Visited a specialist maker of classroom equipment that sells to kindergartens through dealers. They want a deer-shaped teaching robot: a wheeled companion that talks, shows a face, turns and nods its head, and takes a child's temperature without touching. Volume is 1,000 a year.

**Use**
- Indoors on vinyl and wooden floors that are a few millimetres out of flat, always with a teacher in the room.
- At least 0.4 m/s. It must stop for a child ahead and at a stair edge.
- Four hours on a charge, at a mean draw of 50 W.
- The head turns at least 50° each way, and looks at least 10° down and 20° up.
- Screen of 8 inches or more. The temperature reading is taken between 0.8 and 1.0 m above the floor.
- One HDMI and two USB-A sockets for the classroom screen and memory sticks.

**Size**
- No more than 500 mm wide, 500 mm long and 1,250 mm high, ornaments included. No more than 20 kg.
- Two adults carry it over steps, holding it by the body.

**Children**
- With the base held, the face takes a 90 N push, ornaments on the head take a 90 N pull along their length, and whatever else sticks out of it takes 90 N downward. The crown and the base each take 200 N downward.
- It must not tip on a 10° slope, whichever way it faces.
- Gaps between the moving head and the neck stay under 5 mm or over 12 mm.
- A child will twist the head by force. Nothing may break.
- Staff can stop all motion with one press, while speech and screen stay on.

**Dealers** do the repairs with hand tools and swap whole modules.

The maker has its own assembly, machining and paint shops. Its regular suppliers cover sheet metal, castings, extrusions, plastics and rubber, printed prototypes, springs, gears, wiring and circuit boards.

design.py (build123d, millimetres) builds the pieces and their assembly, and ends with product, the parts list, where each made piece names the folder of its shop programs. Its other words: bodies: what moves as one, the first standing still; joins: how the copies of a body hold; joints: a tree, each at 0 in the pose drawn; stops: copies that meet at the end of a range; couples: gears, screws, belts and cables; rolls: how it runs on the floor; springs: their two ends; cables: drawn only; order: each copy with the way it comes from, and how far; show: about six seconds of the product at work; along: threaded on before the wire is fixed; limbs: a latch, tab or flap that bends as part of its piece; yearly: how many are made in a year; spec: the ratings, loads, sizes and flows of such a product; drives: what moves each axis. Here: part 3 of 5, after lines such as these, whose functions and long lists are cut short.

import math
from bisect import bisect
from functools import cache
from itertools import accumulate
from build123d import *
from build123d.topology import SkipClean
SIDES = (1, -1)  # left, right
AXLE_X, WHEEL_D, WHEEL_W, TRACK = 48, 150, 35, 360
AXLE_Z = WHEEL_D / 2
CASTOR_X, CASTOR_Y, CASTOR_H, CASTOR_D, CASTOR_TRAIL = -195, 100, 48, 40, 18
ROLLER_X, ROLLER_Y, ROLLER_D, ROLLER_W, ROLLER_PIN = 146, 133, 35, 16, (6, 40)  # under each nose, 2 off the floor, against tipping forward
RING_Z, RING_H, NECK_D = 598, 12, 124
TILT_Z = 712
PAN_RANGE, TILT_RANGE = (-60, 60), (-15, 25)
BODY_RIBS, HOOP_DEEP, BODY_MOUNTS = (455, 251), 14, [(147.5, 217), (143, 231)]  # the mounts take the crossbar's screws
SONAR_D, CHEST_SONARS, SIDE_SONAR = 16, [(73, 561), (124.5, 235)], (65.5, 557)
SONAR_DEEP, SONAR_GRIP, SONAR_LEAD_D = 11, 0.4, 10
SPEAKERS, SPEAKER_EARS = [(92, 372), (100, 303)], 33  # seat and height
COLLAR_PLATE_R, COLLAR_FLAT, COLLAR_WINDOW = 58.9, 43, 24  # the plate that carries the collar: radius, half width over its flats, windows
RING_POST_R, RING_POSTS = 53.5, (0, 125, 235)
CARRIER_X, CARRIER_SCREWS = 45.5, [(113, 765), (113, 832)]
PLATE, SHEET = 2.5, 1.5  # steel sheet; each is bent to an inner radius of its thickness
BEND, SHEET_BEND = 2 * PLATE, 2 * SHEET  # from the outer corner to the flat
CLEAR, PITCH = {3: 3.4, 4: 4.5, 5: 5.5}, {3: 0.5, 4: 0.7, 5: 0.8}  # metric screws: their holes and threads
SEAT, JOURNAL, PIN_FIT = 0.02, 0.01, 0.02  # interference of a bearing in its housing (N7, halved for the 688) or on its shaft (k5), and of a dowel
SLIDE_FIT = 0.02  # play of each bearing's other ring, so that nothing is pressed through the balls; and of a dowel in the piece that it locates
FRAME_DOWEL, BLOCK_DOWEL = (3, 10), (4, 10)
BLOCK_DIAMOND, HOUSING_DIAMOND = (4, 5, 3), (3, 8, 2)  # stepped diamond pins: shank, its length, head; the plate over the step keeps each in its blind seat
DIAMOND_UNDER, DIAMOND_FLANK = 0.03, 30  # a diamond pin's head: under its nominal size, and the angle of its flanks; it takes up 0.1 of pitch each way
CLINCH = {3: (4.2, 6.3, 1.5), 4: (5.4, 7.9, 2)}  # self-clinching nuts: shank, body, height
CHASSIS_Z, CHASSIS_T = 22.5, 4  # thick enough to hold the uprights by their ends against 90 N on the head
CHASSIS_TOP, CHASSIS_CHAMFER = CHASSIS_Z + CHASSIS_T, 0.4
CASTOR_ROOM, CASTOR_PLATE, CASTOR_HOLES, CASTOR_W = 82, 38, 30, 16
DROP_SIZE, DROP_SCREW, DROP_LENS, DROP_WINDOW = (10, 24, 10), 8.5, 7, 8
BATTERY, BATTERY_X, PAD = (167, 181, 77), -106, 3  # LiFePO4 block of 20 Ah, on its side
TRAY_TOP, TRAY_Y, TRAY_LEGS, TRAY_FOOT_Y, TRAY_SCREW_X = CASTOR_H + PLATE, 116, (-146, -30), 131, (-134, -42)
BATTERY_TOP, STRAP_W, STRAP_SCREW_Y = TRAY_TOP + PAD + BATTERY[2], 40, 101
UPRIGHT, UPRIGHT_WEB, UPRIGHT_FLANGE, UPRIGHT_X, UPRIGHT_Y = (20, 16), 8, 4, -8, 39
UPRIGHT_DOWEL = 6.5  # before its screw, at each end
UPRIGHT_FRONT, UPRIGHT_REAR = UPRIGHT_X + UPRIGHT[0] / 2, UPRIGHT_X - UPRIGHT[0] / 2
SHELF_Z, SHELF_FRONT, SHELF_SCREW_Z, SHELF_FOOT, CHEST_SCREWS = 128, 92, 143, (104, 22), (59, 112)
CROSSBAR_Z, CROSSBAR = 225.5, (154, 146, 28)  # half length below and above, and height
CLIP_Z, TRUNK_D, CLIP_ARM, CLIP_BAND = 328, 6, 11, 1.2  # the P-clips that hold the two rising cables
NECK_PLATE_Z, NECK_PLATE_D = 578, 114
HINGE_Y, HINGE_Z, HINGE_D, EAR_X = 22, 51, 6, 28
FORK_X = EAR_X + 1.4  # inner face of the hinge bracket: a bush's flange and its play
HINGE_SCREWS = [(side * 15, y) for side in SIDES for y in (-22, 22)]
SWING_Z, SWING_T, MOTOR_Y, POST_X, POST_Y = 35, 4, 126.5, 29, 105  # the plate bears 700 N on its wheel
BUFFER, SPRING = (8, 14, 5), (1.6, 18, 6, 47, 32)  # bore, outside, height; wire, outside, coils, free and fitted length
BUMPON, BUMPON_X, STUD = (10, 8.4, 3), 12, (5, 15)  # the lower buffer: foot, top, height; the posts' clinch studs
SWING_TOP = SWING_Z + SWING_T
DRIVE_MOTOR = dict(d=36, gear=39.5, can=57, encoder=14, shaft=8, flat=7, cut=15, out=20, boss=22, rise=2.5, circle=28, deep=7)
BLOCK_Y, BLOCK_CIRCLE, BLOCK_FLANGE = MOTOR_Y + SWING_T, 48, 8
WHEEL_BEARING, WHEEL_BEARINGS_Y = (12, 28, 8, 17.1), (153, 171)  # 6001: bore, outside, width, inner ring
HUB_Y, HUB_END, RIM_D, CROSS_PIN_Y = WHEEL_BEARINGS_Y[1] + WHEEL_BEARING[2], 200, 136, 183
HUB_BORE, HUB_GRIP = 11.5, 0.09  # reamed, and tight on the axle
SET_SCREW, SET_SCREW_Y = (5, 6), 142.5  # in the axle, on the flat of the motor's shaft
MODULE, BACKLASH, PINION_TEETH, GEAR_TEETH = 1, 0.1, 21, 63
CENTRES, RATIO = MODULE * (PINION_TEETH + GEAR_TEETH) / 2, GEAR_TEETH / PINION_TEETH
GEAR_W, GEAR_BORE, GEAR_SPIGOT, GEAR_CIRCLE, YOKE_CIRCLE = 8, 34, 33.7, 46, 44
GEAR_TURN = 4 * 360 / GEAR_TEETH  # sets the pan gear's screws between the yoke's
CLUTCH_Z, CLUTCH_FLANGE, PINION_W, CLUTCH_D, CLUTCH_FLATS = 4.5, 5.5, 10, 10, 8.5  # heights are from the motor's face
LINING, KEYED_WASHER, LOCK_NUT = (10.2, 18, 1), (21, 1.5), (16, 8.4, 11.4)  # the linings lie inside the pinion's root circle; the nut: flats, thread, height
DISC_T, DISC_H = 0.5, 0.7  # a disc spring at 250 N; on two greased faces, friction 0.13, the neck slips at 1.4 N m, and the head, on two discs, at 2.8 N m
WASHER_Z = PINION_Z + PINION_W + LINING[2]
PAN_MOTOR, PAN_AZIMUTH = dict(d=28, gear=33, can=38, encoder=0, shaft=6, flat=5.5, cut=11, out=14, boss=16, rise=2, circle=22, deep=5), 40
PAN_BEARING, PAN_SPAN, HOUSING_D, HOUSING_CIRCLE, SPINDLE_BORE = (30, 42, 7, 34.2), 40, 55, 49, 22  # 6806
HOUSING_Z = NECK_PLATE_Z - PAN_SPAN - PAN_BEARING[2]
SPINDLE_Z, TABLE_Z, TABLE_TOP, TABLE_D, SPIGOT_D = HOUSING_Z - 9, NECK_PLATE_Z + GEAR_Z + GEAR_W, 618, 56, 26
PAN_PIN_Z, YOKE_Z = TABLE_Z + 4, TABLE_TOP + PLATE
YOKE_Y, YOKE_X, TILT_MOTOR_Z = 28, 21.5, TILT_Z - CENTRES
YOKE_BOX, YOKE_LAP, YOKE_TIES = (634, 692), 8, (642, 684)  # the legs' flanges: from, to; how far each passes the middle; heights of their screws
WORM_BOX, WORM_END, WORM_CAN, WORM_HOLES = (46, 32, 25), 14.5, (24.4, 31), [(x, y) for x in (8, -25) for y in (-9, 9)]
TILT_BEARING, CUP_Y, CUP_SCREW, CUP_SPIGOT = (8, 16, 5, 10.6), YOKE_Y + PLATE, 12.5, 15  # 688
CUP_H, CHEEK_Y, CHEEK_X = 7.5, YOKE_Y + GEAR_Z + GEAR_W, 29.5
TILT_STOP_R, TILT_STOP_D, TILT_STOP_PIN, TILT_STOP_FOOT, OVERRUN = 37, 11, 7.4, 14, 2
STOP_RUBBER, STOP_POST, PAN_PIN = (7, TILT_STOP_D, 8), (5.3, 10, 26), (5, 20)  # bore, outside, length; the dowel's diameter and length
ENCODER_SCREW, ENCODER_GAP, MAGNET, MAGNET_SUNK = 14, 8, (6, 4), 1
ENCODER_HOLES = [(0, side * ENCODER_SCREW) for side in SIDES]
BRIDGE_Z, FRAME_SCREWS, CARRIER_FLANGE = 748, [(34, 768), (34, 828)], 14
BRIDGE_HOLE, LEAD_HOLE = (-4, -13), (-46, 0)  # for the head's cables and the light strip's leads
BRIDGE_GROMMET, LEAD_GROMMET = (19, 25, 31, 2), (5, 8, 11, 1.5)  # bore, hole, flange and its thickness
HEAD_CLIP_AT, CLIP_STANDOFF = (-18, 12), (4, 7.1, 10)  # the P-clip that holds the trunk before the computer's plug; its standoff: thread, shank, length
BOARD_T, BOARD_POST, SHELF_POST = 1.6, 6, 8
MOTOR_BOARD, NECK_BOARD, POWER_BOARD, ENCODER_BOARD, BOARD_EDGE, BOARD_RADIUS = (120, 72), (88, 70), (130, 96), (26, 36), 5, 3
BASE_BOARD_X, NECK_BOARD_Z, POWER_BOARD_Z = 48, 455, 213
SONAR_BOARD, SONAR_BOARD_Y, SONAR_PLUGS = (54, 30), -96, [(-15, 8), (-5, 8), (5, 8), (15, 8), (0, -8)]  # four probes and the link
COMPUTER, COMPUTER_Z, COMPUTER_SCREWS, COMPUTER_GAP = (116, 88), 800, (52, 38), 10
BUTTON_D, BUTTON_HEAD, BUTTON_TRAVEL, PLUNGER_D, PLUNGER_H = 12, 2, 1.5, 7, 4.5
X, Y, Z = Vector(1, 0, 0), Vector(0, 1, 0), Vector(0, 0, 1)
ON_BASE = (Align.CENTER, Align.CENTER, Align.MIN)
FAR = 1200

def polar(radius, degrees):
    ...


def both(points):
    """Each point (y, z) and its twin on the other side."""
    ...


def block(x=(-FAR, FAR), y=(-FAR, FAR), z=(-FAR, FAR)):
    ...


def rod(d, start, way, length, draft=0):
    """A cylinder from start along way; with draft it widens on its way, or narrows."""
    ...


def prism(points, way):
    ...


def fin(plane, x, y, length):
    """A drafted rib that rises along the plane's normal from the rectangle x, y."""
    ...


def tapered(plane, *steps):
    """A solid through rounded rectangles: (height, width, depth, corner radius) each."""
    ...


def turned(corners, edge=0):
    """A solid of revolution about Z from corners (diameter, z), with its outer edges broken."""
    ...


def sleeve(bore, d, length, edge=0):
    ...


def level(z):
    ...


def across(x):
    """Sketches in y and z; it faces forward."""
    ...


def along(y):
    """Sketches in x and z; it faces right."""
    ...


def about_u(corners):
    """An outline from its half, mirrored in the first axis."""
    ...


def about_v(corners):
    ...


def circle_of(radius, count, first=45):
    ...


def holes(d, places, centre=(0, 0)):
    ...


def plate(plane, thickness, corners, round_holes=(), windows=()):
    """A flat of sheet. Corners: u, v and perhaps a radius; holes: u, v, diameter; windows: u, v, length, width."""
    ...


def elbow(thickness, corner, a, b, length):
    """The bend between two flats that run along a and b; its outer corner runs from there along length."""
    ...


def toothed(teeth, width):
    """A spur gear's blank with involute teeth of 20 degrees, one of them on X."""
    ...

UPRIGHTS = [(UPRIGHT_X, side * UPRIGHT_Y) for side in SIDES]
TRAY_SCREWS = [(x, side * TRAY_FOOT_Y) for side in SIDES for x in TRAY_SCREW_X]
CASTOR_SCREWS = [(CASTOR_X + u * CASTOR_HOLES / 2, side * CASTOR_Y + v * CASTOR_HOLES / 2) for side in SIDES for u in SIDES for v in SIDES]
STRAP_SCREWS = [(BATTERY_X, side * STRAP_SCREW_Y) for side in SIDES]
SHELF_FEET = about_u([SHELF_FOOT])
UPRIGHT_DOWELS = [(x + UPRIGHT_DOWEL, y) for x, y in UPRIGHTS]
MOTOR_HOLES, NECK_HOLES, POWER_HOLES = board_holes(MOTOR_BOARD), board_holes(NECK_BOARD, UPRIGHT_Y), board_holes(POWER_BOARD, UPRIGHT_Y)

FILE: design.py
def make_battery_tray():
    """A bridge on two feet: the castors hang under its tail, and two lips hold the battery's ends."""
    front, rear = (BATTERY_X + side * (BATTERY[0] / 2 + 0.5) for side in SIDES)
    lip, flat, tail = 28, TRAY_Y - BEND, CASTOR_X - CASTOR_PLATE / 2 - 4
    wing = CASTOR_Y - CASTOR_PLATE / 2 - 4, CASTOR_Y + CASTOR_PLATE / 2 + 4
    top = [(front - PLATE, flat), (TRAY_LEGS[0] - 8, flat), (CASTOR_X + 23, wing[1]), (tail, wing[1], 6), (tail, wing[0], 6), (rear + PLATE, wing[0] - 6)]
    with BuildPart() as tray:
        add(plate(level(CASTOR_H), PLATE, about_u(top), holes(CLINCH[4][0], CASTOR_SCREWS) + holes(CLINCH[4][0], STRAP_SCREWS),
                  [(BATTERY_X, side * 42, 110, 44) for side in SIDES]))
        for side in SIDES:
            run = X * (TRAY_LEGS[1] - TRAY_LEGS[0])
            add(elbow(PLATE, (TRAY_LEGS[0], side * TRAY_Y, TRAY_TOP), -side * Y, -Z, run))
            add(block(TRAY_LEGS, (side * TRAY_Y, side * (TRAY_Y - PLATE)), (CHASSIS_TOP + BEND, TRAY_TOP - BEND)))
            add(elbow(PLATE, (TRAY_LEGS[0], side * (TRAY_Y - PLATE), CHASSIS_TOP), side * Y, Z, run))
            foot = [(TRAY_LEGS[0], TRAY_Y + PLATE), (TRAY_LEGS[1], TRAY_Y + PLATE), (TRAY_LEGS[1], TRAY_FOOT_Y + 8, 4), (TRAY_LEGS[0], TRAY_FOOT_Y + 8, 4)]
            add(plate(level(CHASSIS_TOP), PLATE, [(x, side * y, *r) for x, y, *r in foot], holes(CLINCH[4][0], TRAY_SCREWS)))
        for x, way in ((front, 1), (rear, -1)):
            add(elbow(PLATE, (x + way * PLATE, -lip, CASTOR_H), -way * X, Z, Y * 2 * lip))
            add(plate(across(min(x, x + way * PLATE)), PLATE, about_v([(lip, CASTOR_H + BEND), (lip, CASTOR_H + 18, 3)])))
    return tray.part


def make_battery_strap():
    inner, top, ends = BATTERY[1] / 2 + 0.5, BATTERY_TOP + PAD + SHEET, (BATTERY_X - STRAP_W / 2, BATTERY_X + STRAP_W / 2)
    with BuildPart() as strap:
        add(block(ends, (SHEET - inner, inner - SHEET), (top - SHEET, top)))
        for side in SIDES:
            add(elbow(SHEET, (ends[0], side * (inner + SHEET), top), -side * Y, -Z, X * STRAP_W))
            add(block(ends, (side * inner, side * (inner + SHEET)), (TRAY_TOP + SHEET_BEND, top - SHEET_BEND)))
            add(elbow(SHEET, (ends[0], side * inner, TRAY_TOP), side * Y, Z, X * STRAP_W))
            foot = [(ends[0], inner + SHEET_BEND), (ends[1], inner + SHEET_BEND), (ends[1], STRAP_SCREW_Y + 8, 3), (ends[0], STRAP_SCREW_Y + 8, 3)]
            add(plate(level(TRAY_TOP), SHEET, [(x, side * y, *r) for x, y, *r in foot], holes(CLEAR[4], STRAP_SCREWS)))
    return strap.part


def upright_section():
    flange, web = UPRIGHT[0] / 2 - UPRIGHT_FLANGE, UPRIGHT_WEB / 2
    return about_u(about_v([(UPRIGHT[0] / 2, UPRIGHT[1] / 2), (flange, UPRIGHT[1] / 2), (flange - 1, web)]))


def upright_holes():
    """Tapped: start, way, thread, depth."""
    front, rear = UPRIGHT[0] / 2, -UPRIGHT[0] / 2
    return [(Vector(0, 0, CHASSIS_TOP), Z, 5, 16), (Vector(0, 0, NECK_PLATE_Z), -Z, 5, 13), (Vector(front, 0, SHELF_SCREW_Z), -X, 4, 12),
            (Vector(rear, 0, CLIP_Z), X, 4, 9), (Vector(front, 0, CROSSBAR_Z), -X, 4, 12),
            *((Vector(front, 0, NECK_BOARD_Z + v), -X, 3, 8) for _, v in NECK_HOLES[:2]),
            *((Vector(rear, 0, POWER_BOARD_Z + v), X, 3, 8) for _, v in POWER_HOLES[:2])]


def tapped(start, way, d, depth):
    """A blind thread, drawn plain, and the drilled hole that runs on beyond it."""
    core, drilled = d - PITCH[d], depth + 3 * PITCH[d]
    return Plane(start, z_dir=way) * turned([(0, 0), (d, 0), (d, depth), (core, depth), (core, drilled), (0, drilled + 0.3 * core)])


def reamed(start, way, d, depth):
    """A blind fit, and the end of the drilled hole under it."""
    core = d - 0.2
    return Plane(start, z_dir=way) * turned([(0, 0), (d, 0), (d, depth), (core, depth), (core, depth + 0.5), (0, depth + 0.5 + 0.3 * core)])


UPRIGHT_SEATS = [(Vector(UPRIGHT_DOWEL, 0, z), way, FRAME_DOWEL[0] - PIN_FIT, FRAME_DOWEL[1] - plate + 0.5)
                 for z, way, plate in ((CHASSIS_TOP, Z, CHASSIS_T), (NECK_PLATE_Z, -Z, PLATE))]


def make_upright():
    with BuildPart() as upright:
        with BuildSketch(level(CHASSIS_TOP)):
            Polygon(*upright_section(), align=None)
        extrude(amount=NECK_PLATE_Z - CHASSIS_TOP, dir=Z)
        add([tapped(*hole) for hole in upright_holes()] + [reamed(*hole) for hole in UPRIGHT_SEATS], mode=Mode.SUBTRACT)
    return upright.part


BASE_BOARD_HOLES = [(BASE_BOARD_X - v, u) for u, v in MOTOR_HOLES]
SONAR_HOLES = about_v([(SONAR_BOARD[0] / 2 - BOARD_EDGE, -6)])
SONAR_POSTS = [(SONAR_BOARD_Y - u, CROSSBAR_Z + v) for u, v in SONAR_HOLES]


def make_crossbar():
    """Ties the body shells to the uprights, so that the robot can be lifted by its body; it carries the sonars' board."""
    lower, upper, high = CROSSBAR
    return plate(across(UPRIGHT_FRONT), PLATE, about_v([(lower, CROSSBAR_Z - high / 2, 3), (upper, CROSSBAR_Z + high / 2, 3)]),
                 [*holes(CLEAR[4], both([(UPRIGHT_Y, CROSSBAR_Z)])), *holes(3.8, both(BODY_MOUNTS)), *holes(CLINCH[3][0], SONAR_POSTS)])


def make_shelf():
    """Ties the uprights together, and carries the wheels' board and the chest shell."""
    half, stem, top = CHEST_SCREWS[0] + 8, SHELF_FOOT[1] + 12, SHELF_Z + SHEET
    back = UPRIGHT_Y + UPRIGHT[1] / 2 + 2
    with BuildPart() as shelf:
        deck = [(SHELF_FRONT - SHEET_BEND, half), (UPRIGHT_FRONT + 8, half, 4), (UPRIGHT_FRONT + 8, back), (UPRIGHT_FRONT + SHEET_BEND, back)]
        add(plate(level(SHELF_Z), SHEET, about_u(deck), holes(CLINCH[3][0], BASE_BOARD_HOLES), [(BASE_BOARD_X, 0, 30, 44)]))
        add(elbow(SHEET, (UPRIGHT_FRONT, -back, SHELF_Z), X, Z, Y * 2 * back))
        add(plate(across(UPRIGHT_FRONT), SHEET, about_v([(back, SHELF_Z + SHEET_BEND), (back, SHELF_SCREW_Z + 9, 3)]),
                  holes(CLEAR[4], both([(UPRIGHT_Y, SHELF_SCREW_Z)]))))
        add(elbow(SHEET, (SHELF_FRONT, -half, top), -X, -Z, Y * 2 * half))
        wall = [(half, top - SHEET_BEND), (half, CHEST_SCREWS[1] - 10, 5), (stem, 70, 10), (stem, CHASSIS_TOP + SHEET_BEND)]
        add(plate(across(SHELF_FRONT - SHEET), SHEET, about_v(wall), holes(CLEAR[3], both([CHEST_SCREWS]))))
        add(elbow(SHEET, (SHELF_FRONT - SHEET, -stem, CHASSIS_TOP), X, Z, Y * 2 * stem))
        add(plate(level(CHASSIS_TOP), SHEET, about_u([(SHELF_FOOT[0] + 7, stem, 3), (SHELF_FRONT + SHEET, stem)]), holes(CLINCH[4][0], SHELF_FEET)))
    return shelf.part


# ======== Wheel modules

def make_hinge_bracket():
    half, outer = HINGE_Y + 10, FORK_X + PLATE
    with BuildPart() as bracket:
        add(plate(level(CHASSIS_TOP), PLATE, about_u([(outer - BEND, half), (BEND - outer, half)]), holes(CLINCH[4][0], HINGE_SCREWS)))
        for side in SIDES:
            add(elbow(PLATE, (side * outer, -half, CHASSIS_TOP), -side * X, Z, Y * 2 * half))
            add(plate(across(min(side * FORK_X, side * outer)), PLATE, about_v([(half, CHASSIS_TOP + BEND), (half, HINGE_Z + 10, 8)]),
                      holes(HINGE_D + 0.2, both([(HINGE_Y, HINGE_Z)]))))
    return bracket.part


BLOCK_PINS = [(0, side * BLOCK_CIRCLE / 2) for side in SIDES]  # the dowel and the diamond pin, about the axle
SWING_FITS = [(x, AXLE_Z, d + SLIDE_FIT) for x, d in ((0, DRIVE_MOTOR["boss"]), (BLOCK_PINS[0][1], BLOCK_DOWEL[0]), (BLOCK_PINS[1][1], BLOCK_DIAMOND[2]))]  # reamed in one jig


def make_swing_plate():
    """Hinged near the middle of the robot, sprung near its wheel; its flange centres the motor by its boss and the bearing block by two pins."""
    wide, flange, ears, bend = POST_X + 10, 31, (HINGE_Y - 10, HINGE_Y + 10), 2 * SWING_T
    base = [(EAR_X - bend, ears[0]), (EAR_X - bend, ears[1] + 8), (wide, POST_Y - 22), (wide, POST_Y + 10), (flange, BLOCK_Y - bend - 4), (flange, BLOCK_Y - bend)]
    with BuildPart() as swing:
        add(plate(level(SWING_Z), SWING_T, about_v(base), holes(BUFFER[0] + 3, about_v([(POST_X, POST_Y)]))))
        add(elbow(SWING_T, (-flange, BLOCK_Y, SWING_Z), -Y, Z, X * 2 * flange))
        add(plate(along(BLOCK_Y), SWING_T, about_v([(flange, SWING_Z + bend), (flange, AXLE_Z + flange, 22)]), [
            *SWING_FITS, *holes(3.2, circle_of(DRIVE_MOTOR["circle"] / 2, 4), (0, AXLE_Z)), *holes(CLEAR[4], circle_of(BLOCK_CIRCLE / 2, 4), (0, AXLE_Z))]))
        for side in SIDES:
            add(elbow(SWING_T, (side * EAR_X, ears[0], SWING_Z), -side * X, Z, Y * (ears[1] - ears[0])))
            ear = [(ears[0], SWING_Z + bend), (ears[1], SWING_Z + bend), (ears[1], HINGE_Z + 9, 7), (ears[0], HINGE_Z + 9, 7)]
            add(plate(across(min(side * EAR_X, side * (EAR_X - SWING_T))), SWING_T, ear, [(HINGE_Y, HINGE_Z, HINGE_D + 2)]))
    return swing.part


CLIP_X, CLIP_GROOVE = FORK_X + PLATE + 0.3, (5, 0.75)  # DIN 6799 5


def hinge_pin_outline():
    (d, width), end = CLIP_GROOVE, CLIP_X + 3
    half = [(HINGE_D, CLIP_X, 0), (d, CLIP_X), (d, CLIP_X + width), (HINGE_D, CLIP_X + width, 0), (HINGE_D, end), (0, end)]
    return [(d, -z, *rest) for d, z, *rest in half[::-1]] + half


def make_hinge_pin():
    return turned(hinge_pin_outline(), 0.4)


POST_STEP, POST_HEAD, POST_THREAD = SWING_TOP + BUFFER[2] - CHASSIS_TOP, SWING_TOP + SPRING[4] - CHASSIS_TOP, (Vector(), Z, STUD[0], 12.5)
POST_TOP, POST_COLLAR, POST_KEY, POST_PILOT = POST_HEAD + 3, SPRING[1] - 2 * SPRING[0] + 0.1, (5, 5), (5, 7)  # hexagon socket and its drilled hole: size, depth
POST_OUTLINE = [(0, 0), (BUFFER[0], 0), (BUFFER[0], POST_STEP), (13, POST_STEP), (13, POST_HEAD - 2.5), (POST_COLLAR, POST_HEAD - 1.5), (POST_COLLAR, POST_HEAD),
                (20, POST_HEAD), (20, POST_TOP), (0, POST_TOP)]


def make_spring_post():
    """Keeps its spring on a collar and its buffer on the shank, and is screwed down on a stud of the chassis."""
    d, depth = POST_PILOT
    with BuildPart() as post:
        add(turned(POST_OUTLINE, 0.4))
        add([tapped(*POST_THREAD), socket(POST_KEY[0], POST_TOP, POST_KEY[1])], mode=Mode.SUBTRACT)
        add(turned([(0, POST_TOP), (d, POST_TOP), (d, POST_TOP - depth), (0, POST_TOP - depth - 0.3 * d)]), mode=Mode.SUBTRACT)
    return post.part


def make_wheel_spring():
    return sleeve(SPRING[1] - 2 * SPRING[0], SPRING[1], SPRING[4])


def bearing_block_outline():
    (_, outer, width, _), (first, second), end = WHEEL_BEARING, [y - BLOCK_Y for y in WHEEL_BEARINGS_Y], HUB_Y - BLOCK_Y
    seat = outer + SLIDE_FIT
    return [(35, 0), (60, 0), (60, BLOCK_FLANGE), (40, BLOCK_FLANGE), (40, end), (seat, end), (seat, second), (24, second), (24, first + width), (seat, first + width),
            (seat, first - 1), (outer + 1, first - 2), (outer + 1, 4), (35, 4)]


BLOCK_THREADS = [(Vector(x, y, 0), Z, 4, BLOCK_FLANGE) for x, y in circle_of(BLOCK_CIRCLE / 2, 4)]
BLOCK_SEATS = [(Vector(BLOCK_PINS[0]), Z, BLOCK_DOWEL[0] - PIN_FIT, BLOCK_FLANGE + 1), (Vector(BLOCK_PINS[1]), Z, BLOCK_DIAMOND[0] - PIN_FIT, BLOCK_DIAMOND[1])]
BLOCK_ACCESS = Vector(21, 0, SET_SCREW_Y - BLOCK_Y), -X, SET_SCREW[0] + 1, 8  # lets in the axle's set screw and its key


def make_bearing_block():
    with BuildPart() as housing:
        add(turned(bearing_block_outline(), 0.4))
        add([rod(d, start, way, depth) for start, way, d, depth in [*BLOCK_THREADS, BLOCK_SEATS[0], BLOCK_ACCESS]] + [reamed(*BLOCK_SEATS[1])], mode=Mode.SUBTRACT)
    return housing.part


AXLE_SOCKET = Vector(), Z, DRIVE_MOTOR["shaft"] + SLIDE_FIT, 12
AXLE_Y, AXLE_HEAD_D = MOTOR_Y + DRIVE_MOTOR["out"] + 0.5 - AXLE_SOCKET[3], 17
AXLE_HEAD, AXLE_STEP, AXLE_END = (y - AXLE_Y for y in (WHEEL_BEARINGS_Y[0], HUB_Y, HUB_END))

AXLE_OUTLINE = [(0, 0), (AXLE_HEAD_D, 0), (AXLE_HEAD_D, AXLE_HEAD), (WHEEL_BEARING[0] + JOURNAL, AXLE_HEAD), (WHEEL_BEARING[0] + JOURNAL, AXLE_STEP - 0.8),
                (HUB_BORE + HUB_GRIP, AXLE_STEP), (HUB_BORE + HUB_GRIP, AXLE_END), (0, AXLE_END)]
SET_SCREW_THREAD = Vector(AXLE_HEAD_D / 2, 0, SET_SCREW_Y - AXLE_Y), -X, SET_SCREW[0], 5.5
AXLE_THREAD, CROSS_PIN_HOLE = (Vector(0, 0, AXLE_END), -Z, 5, 10), (Vector(0, -6, CROSS_PIN_Y - AXLE_Y), Y, 4 - PIN_FIT, 14)


def make_axle():
    """Takes the motor's shaft in a reamed bore, with a set screw on its flat, and drives the wheel by a cross pin; the wheel's washer seats on its end."""
    with BuildPart() as axle:
        add(turned(AXLE_OUTLINE, 0.4))
        add([reamed(*AXLE_SOCKET), tapped(*AXLE_THREAD)], mode=Mode.SUBTRACT)
        add([rod(d, start, way, depth) for start, way, d, depth in (SET_SCREW_THREAD, CROSS_PIN_HOLE)], mode=Mode.SUBTRACT)
    return axle.part


HUB_WEB = HUB_Y - TRACK / 2 + 7  # clear of the bearing block


def rim_outline():
    """The rim's outer face, highest on the parting; it keys the tread."""
    return [(RIM_D - 1.2, -WHEEL_W / 2), (RIM_D, 0), (RIM_D - 1.2, WHEEL_W / 2)]


@cache
def wheel_hub_blank(play=0):
    """As moulded, with its bore cored small; with play, its room in the tread's mould."""
    bore, nave, dish = HUB_BORE - 0.55, 18 + play, RIM_D - 7 - play
    start, end, pin, half = HUB_Y - TRACK / 2, HUB_END - TRACK / 2, CROSS_PIN_Y - TRACK / 2, WHEEL_W / 2
    with BuildPart() as hub:
        add(turned([(bore, start), (nave - 1.5, start), (nave - 1.4, start + 1), (nave, start + 1), (nave + 0.3, HUB_WEB), (dish, HUB_WEB), (dish + 0.8, -half),
                    *rim_outline(), (dish + 0.4, half), (dish, HUB_WEB + 3), (nave + 0.4, HUB_WEB + 3), (nave, end), (bore + 0.25, end)]))
        add(fin(level(start + 1), (-4.5, 4.5), (-12.6, 12.6), HUB_WEB - start))
        for angle in range(0, 360, 60):
            add(fin(Plane((0, 0, half - 1), x_dir=polar(1, angle), z_dir=-Z), (8, RIM_D / 2 - 2.5), (-0.8, 0.8), half - HUB_WEB - 3))
        add([block((-2.02, 2.02), (-10.2, 10.2), (start, pin + 2.2)), rod(bore, (0, 0, start), Z, HUB_WEB - start + 1)], mode=Mode.SUBTRACT)
    return hub.part


HUB_SEAT = Vector(0, 0, HUB_END - TRACK / 2), -Z, HUB_BORE, HUB_END - HUB_Y + 1


def make_wheel_hub():
    start, way, d, depth = HUB_SEAT
    return wheel_hub_blank() - rod(d, start, way, depth)


def make_tread():
    with BuildPart() as tread:
        with BuildSketch(Plane.XZ):
            with BuildLine():
                shoulders = [(WHEEL_D / 2 - 2.5, side * WHEEL_W / 2) for side in SIDES]
                Polyline(shoulders[1], *[(d / 2, z) for d, z in rim_outline()], shoulders[0])
                ThreePointArc(shoulders[0], (WHEEL_D / 2, 0), shoulders[1])
            make_face()
        revolve(axis=Axis.Z)
    return tread.part


# ======== Pan and tilt

PAN_MOTOR_AT = polar(CENTRES, PAN_AZIMUTH)
PAN_MOTOR_HOLES = [(PAN_MOTOR_AT[0] + x, PAN_MOTOR_AT[1] + y) for x, y in circle_of(PAN_MOTOR["circle"] / 2, 4, PAN_AZIMUTH + 45)]
HOUSING_SCREWS, RING_SCREWS = circle_of(HOUSING_CIRCLE / 2, 4, PAN_AZIMUTH + 45), [polar(RING_POST_R, angle) for angle in RING_POSTS]
PAN_ENCODER_SCREWS = HOUSING_DOWELS = circle_of(HOUSING_CIRCLE / 2, 2, PAN_AZIMUTH + 90)
NECK_FITS = holes(FRAME_DOWEL[0] + SLIDE_FIT, UPRIGHT_DOWELS + HOUSING_DOWELS[:1]) + holes(HOUSING_DIAMOND[2] + SLIDE_FIT, HOUSING_DOWELS[1:])
GEAR_SCREWS, PAN_GEAR_SCREWS, YOKE_SCREWS = circle_of(GEAR_CIRCLE / 2, 4), circle_of(GEAR_CIRCLE / 2, 4, 45 + GEAR_TURN), circle_of(YOKE_CIRCLE / 2, 4)


def make_neck_plate():
    with BuildPart() as neck:
        with BuildSketch(level(NECK_PLATE_Z)):
            Circle(NECK_PLATE_D / 2)
            for u, v, d in [(0, 0, GEAR_BORE + 3), (*PAN_MOTOR_AT, PAN_MOTOR["boss"] + 0.2), (*LEAD_HOLE, LEAD_GROMMET[1]), *holes(CLEAR[5], UPRIGHTS),
                            *holes(3.2, PAN_MOTOR_HOLES + HOUSING_SCREWS + RING_SCREWS), *NECK_FITS]:
                with Locations((u, v)):
                    Circle(d / 2, mode=Mode.SUBTRACT)
        extrude(amount=PLATE)
    return neck.part


STOP_POST_OUTLINE = [(STOP_POST[0], 0, 0), (STOP_POST[1], 0), (STOP_POST[1], STOP_POST[2]), (STOP_POST[0], STOP_POST[2], 0)]


def make_stop_post():
    """The neck plate's screw clamps it; the turntable's dowel meets it beyond the pan range."""
    return turned(STOP_POST_OUTLINE, 0.4)


HOUSING_H, PAN_SEAT = NECK_PLATE_Z - HOUSING_Z, PAN_BEARING[1] - SEAT
HOUSING_OUTLINE = [(PAN_SEAT, 0), (HOUSING_D, 0), (HOUSING_D, HOUSING_H), (PAN_SEAT, HOUSING_H), (PAN_SEAT, PAN_SPAN), (39, PAN_SPAN), (39, PAN_BEARING[2]),
                   (PAN_SEAT, PAN_BEARING[2])]
HOUSING_THREADS = [*((Vector(x, y, HOUSING_H), -Z, 3, 9) for x, y in HOUSING_SCREWS), *((Vector(x, y, 0), Z, 3, 9) for x, y in PAN_ENCODER_SCREWS)]
HOUSING_SEATS = [(Vector(*HOUSING_DOWELS[0], HOUSING_H), *UPRIGHT_SEATS[1][1:]),
                 (Vector(*HOUSING_DOWELS[1], HOUSING_H), -Z, HOUSING_DIAMOND[0] - PIN_FIT, HOUSING_DIAMOND[1])]


def make_pan_housing():
    with BuildPart() as housing:
        add(turned(HOUSING_OUTLINE, 0.4))
        add([tapped(*hole) for hole in HOUSING_THREADS] + [reamed(*hole) for hole in HOUSING_SEATS], mode=Mode.SUBTRACT)
    return housing.part


CIRCLIP_GROOVE, PAN_PIN_R = (28.6, 1.6), 20  # DIN 471 30
PAN_PIN_HOLE = Vector(-TABLE_D / 2, 0, PAN_PIN_Z - SPINDLE_Z), X, PAN_PIN[0] - PIN_FIT, TABLE_D / 2 - PAN_PIN_R


def spindle_outline():
    d, (groove, width) = PAN_BEARING[0] - SLIDE_FIT, CIRCLIP_GROOVE
    corners = [(SPINDLE_BORE, SPINDLE_Z, 1), (d, SPINDLE_Z), (d, HOUSING_Z - width, 0), (groove, HOUSING_Z - width), (groove, HOUSING_Z), (d, HOUSING_Z, 0),
               (d, NECK_PLATE_Z),
               (GEAR_SPIGOT, NECK_PLATE_Z), (GEAR_SPIGOT, TABLE_Z), (TABLE_D, TABLE_Z), (TABLE_D, TABLE_TOP), (SPIGOT_D, TABLE_TOP), (SPIGOT_D, YOKE_Z + 2 * PLATE),
               (SPINDLE_BORE, YOKE_Z + 2 * PLATE, 0.8)]
    return [(d, z - SPINDLE_Z, *rest) for d, z, *rest in corners]


TABLE_THREADS = [(Vector(x, y, TABLE_TOP - SPINDLE_Z), -Z, 4, 10) for x, y in YOKE_SCREWS]
SUNK_HEAD = 2.24 * 3  # ISO 10642 M3


def make_spindle():
    """Hollow for the cables; its flange is the turntable, tapped for collar plate and yoke and countersunk for the gear's screws."""
    with BuildPart() as spindle:
        add(turned(spindle_outline(), 0.4))
        add([tapped(*hole) for hole in TABLE_THREADS], mode=Mode.SUBTRACT)
        with Locations(level(TABLE_TOP - SPINDLE_Z)), Locations(*PAN_GEAR_SCREWS):
            CounterSinkHole(3.2 / 2, SUNK_HEAD / 2, TABLE_TOP - TABLE_Z, 90)
        add(reamed(*PAN_PIN_HOLE), mode=Mode.SUBTRACT)
    return spindle.part


@cache
def make_gear():
    """Cored from below; four brass inserts take the screws."""
    web = GEAR_W - 3
    with BuildPart() as gear:
        add(toothed(GEAR_TEETH, GEAR_W))
        add(turned([(0, 0), (55.2, 0), (55, web), (GEAR_BORE, web), (GEAR_BORE, GEAR_W), (0, GEAR_W)]), mode=Mode.SUBTRACT)
        for x, y in GEAR_SCREWS:
            add(rod(7.6, (x, y, web - 2.5), Z, 2.5))
            add(rod(4, (x, y, 0), Z, GEAR_W), mode=Mode.SUBTRACT)
    return gear.part


def make_pinion():
    with BuildPart() as pinion:
        add(toothed(PINION_TEETH, PINION_W))
        Cylinder(CLUTCH_D / 2, PINION_W, align=ON_BASE, mode=Mode.SUBTRACT)
    return pinion.part


def upper_washer_z(discs):
    return WASHER_Z + KEYED_WASHER[1] + DISC_H + (discs - 1) * DISC_T


CLUTCH_END = upper_washer_z(2) + KEYED_WASHER[1] + LOCK_NUT[2] + 1 - CLUTCH_Z
CLUTCH_THREAD, CLUTCH_FLATS_Z = WASHER_Z + KEYED_WASHER[1] - CLUTCH_Z, WASHER_Z - LINING[2] / 2 - CLUTCH_Z  # where the thread and the flats end
CLUTCH_SEAT, CLUTCH_VENT = PAN_MOTOR["out"] - CLUTCH_Z, 4  # the shoulder on which the motor's shaft stops, and the hole beyond it
CLUTCH_OUTLINE = [(PAN_MOTOR["shaft"], 0), (18, 0), (18, CLUTCH_FLANGE), (CLUTCH_D - 0.04, CLUTCH_FLANGE), (CLUTCH_D - 0.04, CLUTCH_END, 0.6),
                  (CLUTCH_VENT, CLUTCH_END, 0), (CLUTCH_VENT, CLUTCH_SEAT, 0), (PAN_MOTOR["shaft"], CLUTCH_SEAT)]


def make_clutch_hub():
    """The pinion lies between two linings, on its flange and under a washer that its flats turn; it slips there when a child forces the head."""
    with BuildPart() as hub:
        add(turned(CLUTCH_OUTLINE, 0.4))
        add(rod(3, (0, 0, CLUTCH_FLANGE / 2), X, 10), mode=Mode.SUBTRACT)
        add([block(y=(side * CLUTCH_FLATS / 2, side * CLUTCH_D), z=(CLUTCH_FLATS_Z, CLUTCH_END)) for side in SIDES], mode=Mode.SUBTRACT)
    return hub.part


def make_keyed_washer():
    """One under the disc springs and one over them: both turn with the hub, so nothing rubs on a spring or works at the nut."""
    d, thickness = KEYED_WASHER
    with BuildPart() as washer:
        with BuildSketch():
            Circle(d / 2)
            with BuildSketch(mode=Mode.SUBTRACT):
                Circle(CLUTCH_D / 2 + 0.1)
                Rectangle(d, CLUTCH_FLATS + 0.2, mode=Mode.INTERSECT)
        extrude(amount=thickness)
    return washer.part


TILT_MOTOR_HOLES = [(y, TILT_MOTOR_Z - x) for x, y in WORM_HOLES]
CUP_SCREWS, ENCODER_SCREWS = about_v([(CUP_SCREW, TILT_Z)]), [(x, TILT_Z + z) for x, z in ENCODER_HOLES]


YOKE_FOOT_HOLES = [(0, 0, SPIGOT_D + 0.2), *holes(4.2, YOKE_SCREWS)]


def make_collar_plate():
    """Centred on the spindle under the yoke's feet; the collar's halves close round its rim. A socket reaches the pan clutch's nut through a window."""
    with BuildPart() as disc:
        with BuildSketch(level(TABLE_TOP)):
            Circle(COLLAR_PLATE_R)
            Rectangle(NECK_D, 2 * COLLAR_FLAT, mode=Mode.INTERSECT)
            for u, v, d in YOKE_FOOT_HOLES + holes(COLLAR_WINDOW, about_v([(CENTRES, 0)])):
                with Locations((u, v)):
                    Circle(d / 2, mode=Mode.SUBTRACT)
        extrude(amount=PLATE)
    return disc.part


YOKE_WIDTH = {1: YOKE_X + PLATE, -1: YOKE_X}  # half of each leg's flat: the right one's flanges lie inside the left one's
TIE_SCREWS = [(0, z) for z in YOKE_TIES]


def yoke_leg(side, foot, extra_holes, tie_hole):
    """A channel on a foot whose underside lies at that height. Screwed together by their flanges, the two legs make a box."""
    half, (low, high) = YOKE_WIDTH[side], YOKE_BOX
    leg = about_v([(half, foot + BEND), (half, TILT_Z + YOKE_X, YOKE_X - 1)])
    flange = [(side * (CUP_Y - BEND), low), (side * (CUP_Y - BEND), high), (-side * YOKE_LAP, high, 3), (-side * YOKE_LAP, low, 3)]
    return [elbow(PLATE, (-half, side * CUP_Y, foot), -side * Y, Z, X * 2 * half),
            plate(along(max(side * CUP_Y, side * YOKE_Y)), PLATE, leg, [(0, TILT_Z, CUP_SPIGOT + 0.1), *holes(CLINCH[3][0], CUP_SCREWS), *extra_holes]),
            *(elbow(PLATE, (way * (half + BEND), side * CUP_Y, low), -way * X, -side * Y, Z * (high - low)) for way in SIDES),
            *(plate(across(x), PLATE, flange, holes(tie_hole, TIE_SCREWS)) for x in (half + PLATE, -half - BEND))]


def make_yoke_left():
    """Carries the tilt motor."""
    half, flat = YOKE_WIDTH[1], CUP_Y - BEND
    with BuildPart() as yoke:
        add(plate(level(YOKE_Z), PLATE, about_v([(half, flat), (half, -flat, 3)]), YOKE_FOOT_HOLES))
        add(yoke_leg(1, YOKE_Z, [(0, TILT_MOTOR_Z, 11), *holes(3.2, TILT_MOTOR_HOLES)], CLEAR[4]))
    return yoke.part


def make_yoke_right():
    """Carries encoder and stop; its foot lies on the left one's."""
    with BuildPart() as yoke:
        add(plate(level(YOKE_Z + PLATE), PLATE, about_v([(YOKE_X, YOKE_X + 1, 3), (YOKE_X, BEND - CUP_Y)]), YOKE_FOOT_HOLES))
        add(yoke_leg(-1, YOKE_Z + PLATE, [(0, TILT_Z - TILT_STOP_R, 5.2), *holes(CLINCH[3][0], ENCODER_SCREWS)], CLINCH[4][0]))
    return yoke.part


TILT_STOP_STEP = CHEEK_Y - CUP_Y - 3
TILT_STOP_END, TILT_STOP_THREAD = TILT_STOP_STEP + STOP_RUBBER[2] + 1, (Vector(), Z, 5, 8.5)
TILT_STOP_OUTLINE = [(0, 0), (TILT_STOP_FOOT, 0), (TILT_STOP_FOOT, TILT_STOP_STEP), (TILT_STOP_PIN, TILT_STOP_STEP), (TILT_STOP_PIN, TILT_STOP_END),
                     (0, TILT_STOP_END)]


def make_tilt_stop():
    """Stands on a wide foot on the right leg; a rubber sleeve is stretched over its end."""
    with BuildPart() as stop:
        add(turned(TILT_STOP_OUTLINE, 0.4))
        add(tapped(*TILT_STOP_THREAD), mode=Mode.SUBTRACT)
    return stop.part


CUP_FLANGE = 3
CUP_OUTLINE = [(12.5, -2, 0.3), (CUP_SPIGOT, -2, 0.3), (CUP_SPIGOT, 0), (32, 0), (32, CUP_FLANGE), (19, CUP_FLANGE), (19, CUP_H),
               (TILT_BEARING[1] - SEAT / 2, CUP_H),
               (TILT_BEARING[1] - SEAT / 2, CUP_H - TILT_BEARING[2]), (12.5, CUP_H - TILT_BEARING[2])]


def make_pivot_cup():
    with BuildPart() as cup:
        add(turned(CUP_OUTLINE, 0.4))
        with Locations((CUP_SCREW, 0), (-CUP_SCREW, 0)):
            Hole(CLEAR[3] / 2)
    return cup.part


HUB_FLANGE, HUB_SPIGOT = 3, PLATE + 3
HUB_SHOULDER, HUB_STUB = CHEEK_Y + PLATE - CUP_Y - CUP_H, CHEEK_Y + PLATE - YOKE_Y - 0.5
STUB_D, MAGNET_SEAT = TILT_BEARING[0] - SLIDE_FIT, MAGNET[0] + 0.1
PIVOT_HUB_OUTLINE = [(0, -HUB_STUB), (STUB_D, -HUB_STUB), (STUB_D, -HUB_SHOULDER), (10.4, -HUB_SHOULDER, 0.2), (10.4, -HUB_SPIGOT), (GEAR_SPIGOT, -HUB_SPIGOT),
                     (GEAR_SPIGOT, 0), (TABLE_D, 0), (TABLE_D, HUB_FLANGE), (0, HUB_FLANGE)]


def make_pivot_hub():
    """Goes in through the head frame from outside, centres the gear, and runs with its stub in the yoke's bearing."""
    with BuildPart() as hub:
        add(turned(PIVOT_HUB_OUTLINE, 0.4))
        with Locations(*GEAR_SCREWS):
            Hole(CLEAR[3] / 2)
        add(rod(MAGNET_SEAT, (0, 0, -HUB_STUB), Z, MAGNET_SUNK), mode=Mode.SUBTRACT)  # centres the encoder's magnet
    return hub.part


def stop_notch():
    """The right cheek's lower edge: two horns that meet the stop's rubber just beyond the range."""
    def edge(tilt, radius, side):
        down, aside = polar(radius, -90 - tilt), polar(side * TILT_STOP_D / 2, -tilt)
        return down[0] + aside[0], TILT_Z + down[1] + aside[1]
    low, high = TILT_RANGE[0] - OVERRUN, TILT_RANGE[1] + OVERRUN
    return [(CHEEK_X + 2, TILT_Z - 30, 6), (*edge(low, TILT_STOP_R + 8, 1), 2), (*edge(low, TILT_STOP_R - 6, 1), 2), (*edge(high, TILT_STOP_R - 6, -1), 2),
            (*edge(high, TILT_STOP_R + 8, -1), 2), (-CHEEK_X - 7, TILT_Z - 24, 6)]


FRAME_X, CARRIER_WINDOW = CARRIER_X - SHEET, (COMPUTER_Z + 8, 46, 38)


def make_head_frame():
    top, flat, (_, high) = BRIDGE_Z + PLATE, CHEEK_Y - PLATE, FRAME_SCREWS[1]
    shoulders = [(-CHEEK_X, TILT_Z + 12), (-CHEEK_X, top - BEND), (CHEEK_X, top - BEND), (CHEEK_X, TILT_Z + 12)]
    with BuildPart() as frame:
        add(plate(level(BRIDGE_Z), PLATE, about_u([(FRAME_X - BEND, flat), (-CHEEK_X, flat)]), [(*BRIDGE_HOLE, BRIDGE_GROMMET[1]), (*HEAD_CLIP_AT, CLIP_STANDOFF[1])]))
        for side in SIDES:
            add(elbow(PLATE, (-CHEEK_X, side * (CHEEK_Y + PLATE), top), -side * Y, -Z, X * 2 * CHEEK_X))
        add(plate(along(CHEEK_Y + PLATE), PLATE, about_v([(CHEEK_X, top - BEND), (CHEEK_X, TILT_Z - CHEEK_X, CHEEK_X - 0.6)]),
                  [(0, TILT_Z, GEAR_SPIGOT + 0.2), *holes(3.2, GEAR_SCREWS, (0, TILT_Z))]))
        add(plate(along(-CHEEK_Y), PLATE, shoulders + stop_notch(), [(0, TILT_Z, GEAR_SPIGOT + 0.2), *holes(CLINCH[3][0], GEAR_SCREWS, (0, TILT_Z))]))
        add(elbow(PLATE, (FRAME_X, -flat, BRIDGE_Z), -X, Z, Y * 2 * flat))
        add(plate(across(FRAME_X - PLATE), PLATE, about_v([(flat, BRIDGE_Z + BEND), (flat, high + 8, 4)]), holes(CLEAR[4], both(FRAME_SCREWS)),
                  [(0, *CARRIER_WINDOW)]))
    return frame.part


COMPUTER_HOLES = both([(COMPUTER_SCREWS[0], COMPUTER_Z + side * COMPUTER_SCREWS[1]) for side in SIDES])


def make_carrier():
    """Joins the frame to the face shell, and carries the computer; a flange on each long edge stiffens it."""
    (y, low), (_, high) = CARRIER_SCREWS
    half, bottom, top = y + 7, low - 12, high + 17
    with BuildPart() as carrier:
        add(plate(across(FRAME_X), SHEET, about_v([(half, bottom + SHEET_BEND), (half, top - SHEET_BEND)]),
                  [*holes(CLEAR[3], both(CARRIER_SCREWS)), *holes(CLINCH[4][0], both(FRAME_SCREWS)), *holes(CLINCH[3][0], COMPUTER_HOLES)],
                  [(side * 84, COMPUTER_Z, 34, 48) for side in SIDES] + [(0, *CARRIER_WINDOW)]))
        for x, z, way in ((FRAME_X, bottom, 1), (CARRIER_X, top, -1)):
            add(elbow(SHEET, (x, -half, z), way * X, way * Z, Y * 2 * half))
            add(plate(level(min(z, z + way * SHEET)), SHEET, about_u([(x + way * SHEET_BEND, half), (x + way * CARRIER_FLANGE, half, 4)])))
    return carrier.part


# ======== Circuit boards

def board(size, screws):
    return plate(Plane.XY, BOARD_T, about_u(about_v([(size[0] / 2, size[1] / 2, BOARD_RADIUS)])), holes(3.2, screws))


def make_motor_board():
    """The wheels' two bridges and brake relays, their controller, and a plug for each sensor and lamp of the base."""
    return board(MOTOR_BOARD, MOTOR_HOLES)


def make_neck_board():
    """The bridges of pan and tilt, limited to their small motors' current."""
    return board(NECK_BOARD, NECK_HOLES)


def make_power_board():
    return board(POWER_BOARD, POWER_HOLES)


def make_encoder_board():
    return board(ENCODER_BOARD, ENCODER_HOLES)


# ======== Standard parts

def socket(across_flats, top, depth):
    return Solid.extrude(Face(Wire.make_polygon([(*polar(across_flats / math.sqrt(3), 60 * k), top) for k in range(6)])), -Z * depth)


def hexagon(across_flats, height):
    return socket(across_flats, height, height)


@cache
def make_button_screw(d, length):
    """ISO 7380."""
    head, high = 1.9 * d, 0.55 * d
    with BuildPart() as screw:
        add(turned([(0, -length), (0.77 * d, -length), (d, 0.12 * d - length), (d, 0), (head, 0), (head, 0.15 * high), (0.9 * head, 0.4 * high), (0.77 * d, high),
                    (0, high)]))
        add(socket(0.62 * d, high, 0.6 * high), mode=Mode.SUBTRACT)
    return screw.part


@cache
def make_tapping_screw(length):
    with BuildPart() as screw:
        add(turned([(0, -length), (0.6, -length), (2.9, 2.3 - length), (2.9, 0), (5.5, 0), (5.5, 1.4), (3.6, 2.4), (0, 2.4)]))
        add([block((-1.4, 1.4), (-0.3, 0.3), (1.2, 3)), block((-0.3, 0.3), (-1.4, 1.4), (1.2, 3))], mode=Mode.SUBTRACT)
    return screw.part


def make_countersunk_screw(d, length):
    """ISO 10642."""
    return turned([(0, -length), (0.77 * d, -length), (d, 0.12 * d - length), (d, -0.62 * d), (2.24 * d, 0), (0, 0)]) - socket(2 * d / 3, 0, 0.44 * d)


def make_stud(d, length):
    return turned([(0, 0), (d, 0), (d, length - 0.12 * d), (0.77 * d, length), (0, length)])


def make_bumpon():
    foot, top, high = BUMPON
    return turned([(0, -high), (top, -high), (foot, 0), (0, 0)])


def make_set_screw(d, length):
    return turned([(0, -length), (0.77 * d, -length), (d, 0.12 * d - length), (d, 0), (0, 0)]) - socket(d / 2, 0, 0.39 * length)


@cache
def make_clinch_nut(d):
    shank, body, high = CLINCH[d]
    return turned([(d, -0.9), (shank, -0.9), (shank, 0), (body, 0), (body, high), (d, high)])


def make_nut(d, across_flats, height):
    return hexagon(across_flats, height) - rod(d, (0, 0, 0), Z, height)


def make_lock_nut(d):
    """ISO 10511."""
    across_flats, thread, high = LOCK_NUT
    return make_nut(d, across_flats, thread) + turned([(d, thread), (across_flats - 1, thread), (0.8 * across_flats, high), (d, high)])


def make_hexagon_standoff(d, across_flats, height, stud):
    return hexagon(across_flats, height) + rod(d, (0, 0, 0), -Z, stud) - rod(d, (0, 0, height), -Z, min(height - 1, 2 * d))


def make_insert():
    return turned([(3, -4), (4, -4), (4, 0), (3, 0)])


def make_dowel(d, length):
    return turned([(0, 0), (d, 0), (d, length), (0, length)], 0.4)


def make_diamond_pin(shank, length, d, head):
    """The mate of a round dowel: its head is relieved to two lands on X, square to the line between the two."""
    land, radius = d / 8, (d - DIAMOND_UNDER) / 2
    with BuildPart() as pin:
        add(turned([(0, 0), (2 * radius, 0), (2 * radius, head), (shank, head, 0), (shank, head + length), (0, head + length)], 0.4))
        with BuildSketch():
            Circle(d)
            Polygon(*about_u([(d, land), (radius, land), (0, land + radius * math.tan(math.radians(DIAMOND_FLANK))), (-radius, land), (-d, land)]),
                    align=None, mode=Mode.SUBTRACT)
        extrude(amount=head, mode=Mode.SUBTRACT)
    return pin.part


def make_e_clip():
    return sleeve(CLIP_GROOVE[0], 11, 0.7) - prism([(-1, 0, 0), (6, 4.4, 0), (6, -4.4, 0)], Z)


def make_circlip():
    inner = CIRCLIP_GROOVE[0] / 2
    with BuildPart() as ring:
        with BuildSketch():
            with Locations((0, 0.7)):
                Circle(inner + 2.8)
            with Locations((0, -inner - 1.5)):
                RectangleRounded(12, 7, 1.5)
            Circle(inner, mode=Mode.SUBTRACT)
            Rectangle(4.2, 2 * inner, align=(Align.CENTER, Align.MAX), mode=Mode.SUBTRACT)
            with Locations((-4, -inner - 2.6), (4, -inner - 2.6)):
                Circle(1, mode=Mode.SUBTRACT)
        extrude(amount=1.5)
    return ring.part


def make_inner_ring(bearing):
    return sleeve(bearing[0], bearing[3], bearing[2], 0.3)


def make_outer_ring(bearing):
    return sleeve(bearing[3] + 0.1, bearing[1], bearing[2], 0.3)


def make_hinge_bush():
    return turned([(HINGE_D + 0.05, -4), (HINGE_D + 2, -4), (HINGE_D + 2, 0), (12, 0), (12, 1), (HINGE_D + 0.05, 1)])


def make_disc_spring():
    """DIN 2093 C 20, pressed down from its free height of 1.15."""
    return turned([(20, 0), (20, DISC_T), (10.2, DISC_H), (10.2, DISC_H - DISC_T)])


# ======== Bought units

def make_planetary_motor(m):
    end = -m["gear"] - m["can"]
    with BuildPart() as motor:
        tail = [(0, end - m["encoder"]), (0.9 * m["d"], end - m["encoder"]), (0.9 * m["d"], end)] if m["encoder"] else [(0, end - 2), (9, end - 2), (9, end)]
        add(turned([*tail, (m["d"] - 0.2, end, 1), (m["d"] - 0.2, -m["gear"]), (m["d"], -m["gear"], 0), (m["d"], 0), (m["boss"], 0), (m["boss"], m["rise"]),
                    (m["shaft"] + 0.1, m["rise"], 0), (m["shaft"] + 0.1, -m["deep"]), (0, -m["deep"])], 0.4))
        add([rod(3, (x, y, 0), -Z, m["deep"]) for x, y in circle_of(m["circle"] / 2, 4)], mode=Mode.SUBTRACT)
        add(block((m["d"] / 2 - 11, m["d"] / 2 - 6), (-5, 5), (end - m["encoder"] - 4, end)))  # its plug
    return motor.part


def make_motor_shaft(m):
    return turned([(0, -m["deep"]), (m["shaft"], -m["deep"]), (m["shaft"], m["out"]), (0, m["out"])], 0.4) - block(x=(m["flat"] - m["shaft"] / 2, FAR),
            z=(m["out"] - m["cut"], FAR))


WORM_SHAFT = dict(shaft=6, flat=5.5, cut=11, out=14, deep=20)


def make_worm_motor():
    back, middle = WORM_END - WORM_BOX[0], -WORM_BOX[2] / 2
    with BuildPart() as motor:
        add(block((back, WORM_END), (-WORM_BOX[1] / 2, WORM_BOX[1] / 2), (-WORM_BOX[2], 0)))
        fillet(motor.edges().filter_by(Axis.Z), 3)
        add([rod(10, (0, 0, 0), Z, 0.8), rod(WORM_CAN[0], (back, 0, middle), -X, WORM_CAN[1]), rod(10, (back, 0, middle), -X, WORM_CAN[1] + 2.4)])
        add([block((back - WORM_CAN[1] - 6, back), (y - 0.25, y + 0.25), (middle - 1.4, middle + 1.4)) for y in (-8, 8)])  # tags
        add([rod(6.1, (0, 0, 1), -Z, WORM_SHAFT["deep"] + 1), *(rod(3, (x, y, 0), -Z, 5) for x, y in WORM_HOLES)], mode=Mode.SUBTRACT)
    return motor.part


CASTOR_CROWN, CASTOR_AXLE = -6, (-CASTOR_TRAIL, 0, CASTOR_D / 2 - CASTOR_H)


def make_castor_plate():
    with BuildPart() as top:
        add(plate(level(-1.5), 1.5, about_u(about_v([(CASTOR_PLATE / 2, CASTOR_PLATE / 2, 3)])), holes(4.3, circle_of(CASTOR_HOLES / math.sqrt(2), 4))))
        add(turned([(0, -1.5), (22, -1.5), (25, -3.9), (6, -3.9), (6, CASTOR_CROWN - 1.6), (9, CASTOR_CROWN - 1.6), (7, CASTOR_CROWN - 3),
                    (0, CASTOR_CROWN - 3)]))  # race and king pin
    return top.part


def make_castor_fork():
    x, _, z = CASTOR_AXLE
    with BuildPart() as fork:
        add(turned([(6.2, -4), (25, -4), (26, CASTOR_CROWN), (26, CASTOR_CROWN - 1.5), (6.2, CASTOR_CROWN - 1.5)]))
        for y in (CASTOR_W / 2 + 2.5, -CASTOR_W / 2 - 1):
            add(plate(along(y), 1.5, [(7, CASTOR_CROWN), (-7, CASTOR_CROWN), (x - 8, z - 5, 3), (x + 5, z - 5, 3)]))
        add(rod(4, (x, -CASTOR_W / 2 - 3.5, z), Y, CASTOR_W + 7))
    return fork.part


def make_castor_wheel():
    half = CASTOR_W / 2
    return turned([(4.2, -half - 0.8), (10, -half - 0.8), (10, -half), (CASTOR_D, -half, 2.5), (CASTOR_D, half, 2.5), (10, half), (10, half + 0.8),
                   (4.2, half + 0.8)])


def make_roller():
    half, bore = ROLLER_W / 2, ROLLER_PIN[0] + 0.15
    return turned([(bore, -half), (13, -half), (13, 1 - half), (ROLLER_D, 1 - half, 2), (ROLLER_D, half - 1, 2), (13, half - 1), (13, half), (bore, half)])


def make_battery():
    with BuildPart() as battery:
        Box(*BATTERY, align=ON_BASE)
        fillet(battery.edges().filter_by(Axis.X), 3)
        add([rod(10, (BATTERY[0] / 2 - 14, side * 62, BATTERY[2]), Z, 4) for side in SIDES])  # terminals
    return battery.part


def make_battery_pad():
    return block((-STRAP_W / 2, STRAP_W / 2), (-BATTERY[1] / 2 + 6, BATTERY[1] / 2 - 6), (0, PAD))


def make_battery_mat():
    return block((-66, 66), (-76, 76), (0, PAD))


def make_drop_sensor():
    with BuildPart() as sensor:
        Box(*DROP_SIZE, align=ON_BASE)
        Cylinder(DROP_LENS / 2, 2, align=(Align.CENTER, Align.CENTER, Align.MAX))  # lens
        add([rod(3, (0, side * DROP_SCREW, 0), Z, 7) for side in SIDES], mode=Mode.SUBTRACT)
    return sensor.part


def make_sonar(by=0):
    """A sealed 40 kHz probe in a rubber sleeve, whose groove takes a panel's edge."""
    d = SONAR_D + 2 * by
    return turned([(0, 0.3), (d, 0.3), (d, -1.6 - by), (d - 3, -1.6 - by), (d - 3, -3.2 + by), (d, -3.2 + by), (d, -SONAR_DEEP - by), (0, -SONAR_DEEP - by)])


def make_sonar_board():
    """Drives the four probes in turn, amplifies their echoes and reports the ranges."""
    with BuildPart() as sonars:
        add(board(SONAR_BOARD, SONAR_HOLES))
        add([block((u - 4, u + 4), (v - 2.5, v + 2.5), (BOARD_T, BOARD_T + 6)) for u, v in SONAR_PLUGS])
        add([block((u - 3.5, u + 3.5), (-9, -2), (BOARD_T, BOARD_T + 7)) for u in (-11, 11)])  # transformers
    return sonars.part


def make_stuck_on(size):
    """A small flat unit with an adhesive back."""
    return block((-size[0] / 2, size[0] / 2), (-size[1] / 2, size[1] / 2), (0, size[2]))


def make_speaker():
    with BuildPart() as speaker:
        add(tapered(Plane.XY, (-24, 54, 54, 6), (0, 56, 56, 6)))
        add(plate(level(-2), 2, about_u(about_v([(SPEAKER_EARS + 5, 6, 4)])), holes(CLEAR[3], about_v([(SPEAKER_EARS, 0)]))))
        add(sleeve(46, 51, 2))
        add(turned([(0, 0), (46, 0), (18, -6), (0, -3)]), mode=Mode.SUBTRACT)  # cone
    return speaker.part


def make_button_body():
    return turned([(0, -18), (BUTTON_D - 1, -18), (BUTTON_D - 1, -12), (BUTTON_D, -12), (BUTTON_D, 0), (14, 0), (14, BUTTON_HEAD), (PLUNGER_D + 0.2, BUTTON_HEAD),
                   (PLUNGER_D + 0.2, -1),
                   (9.2, -1), (9.2, -2 - BUTTON_TRAVEL), (0, -2 - BUTTON_TRAVEL)])
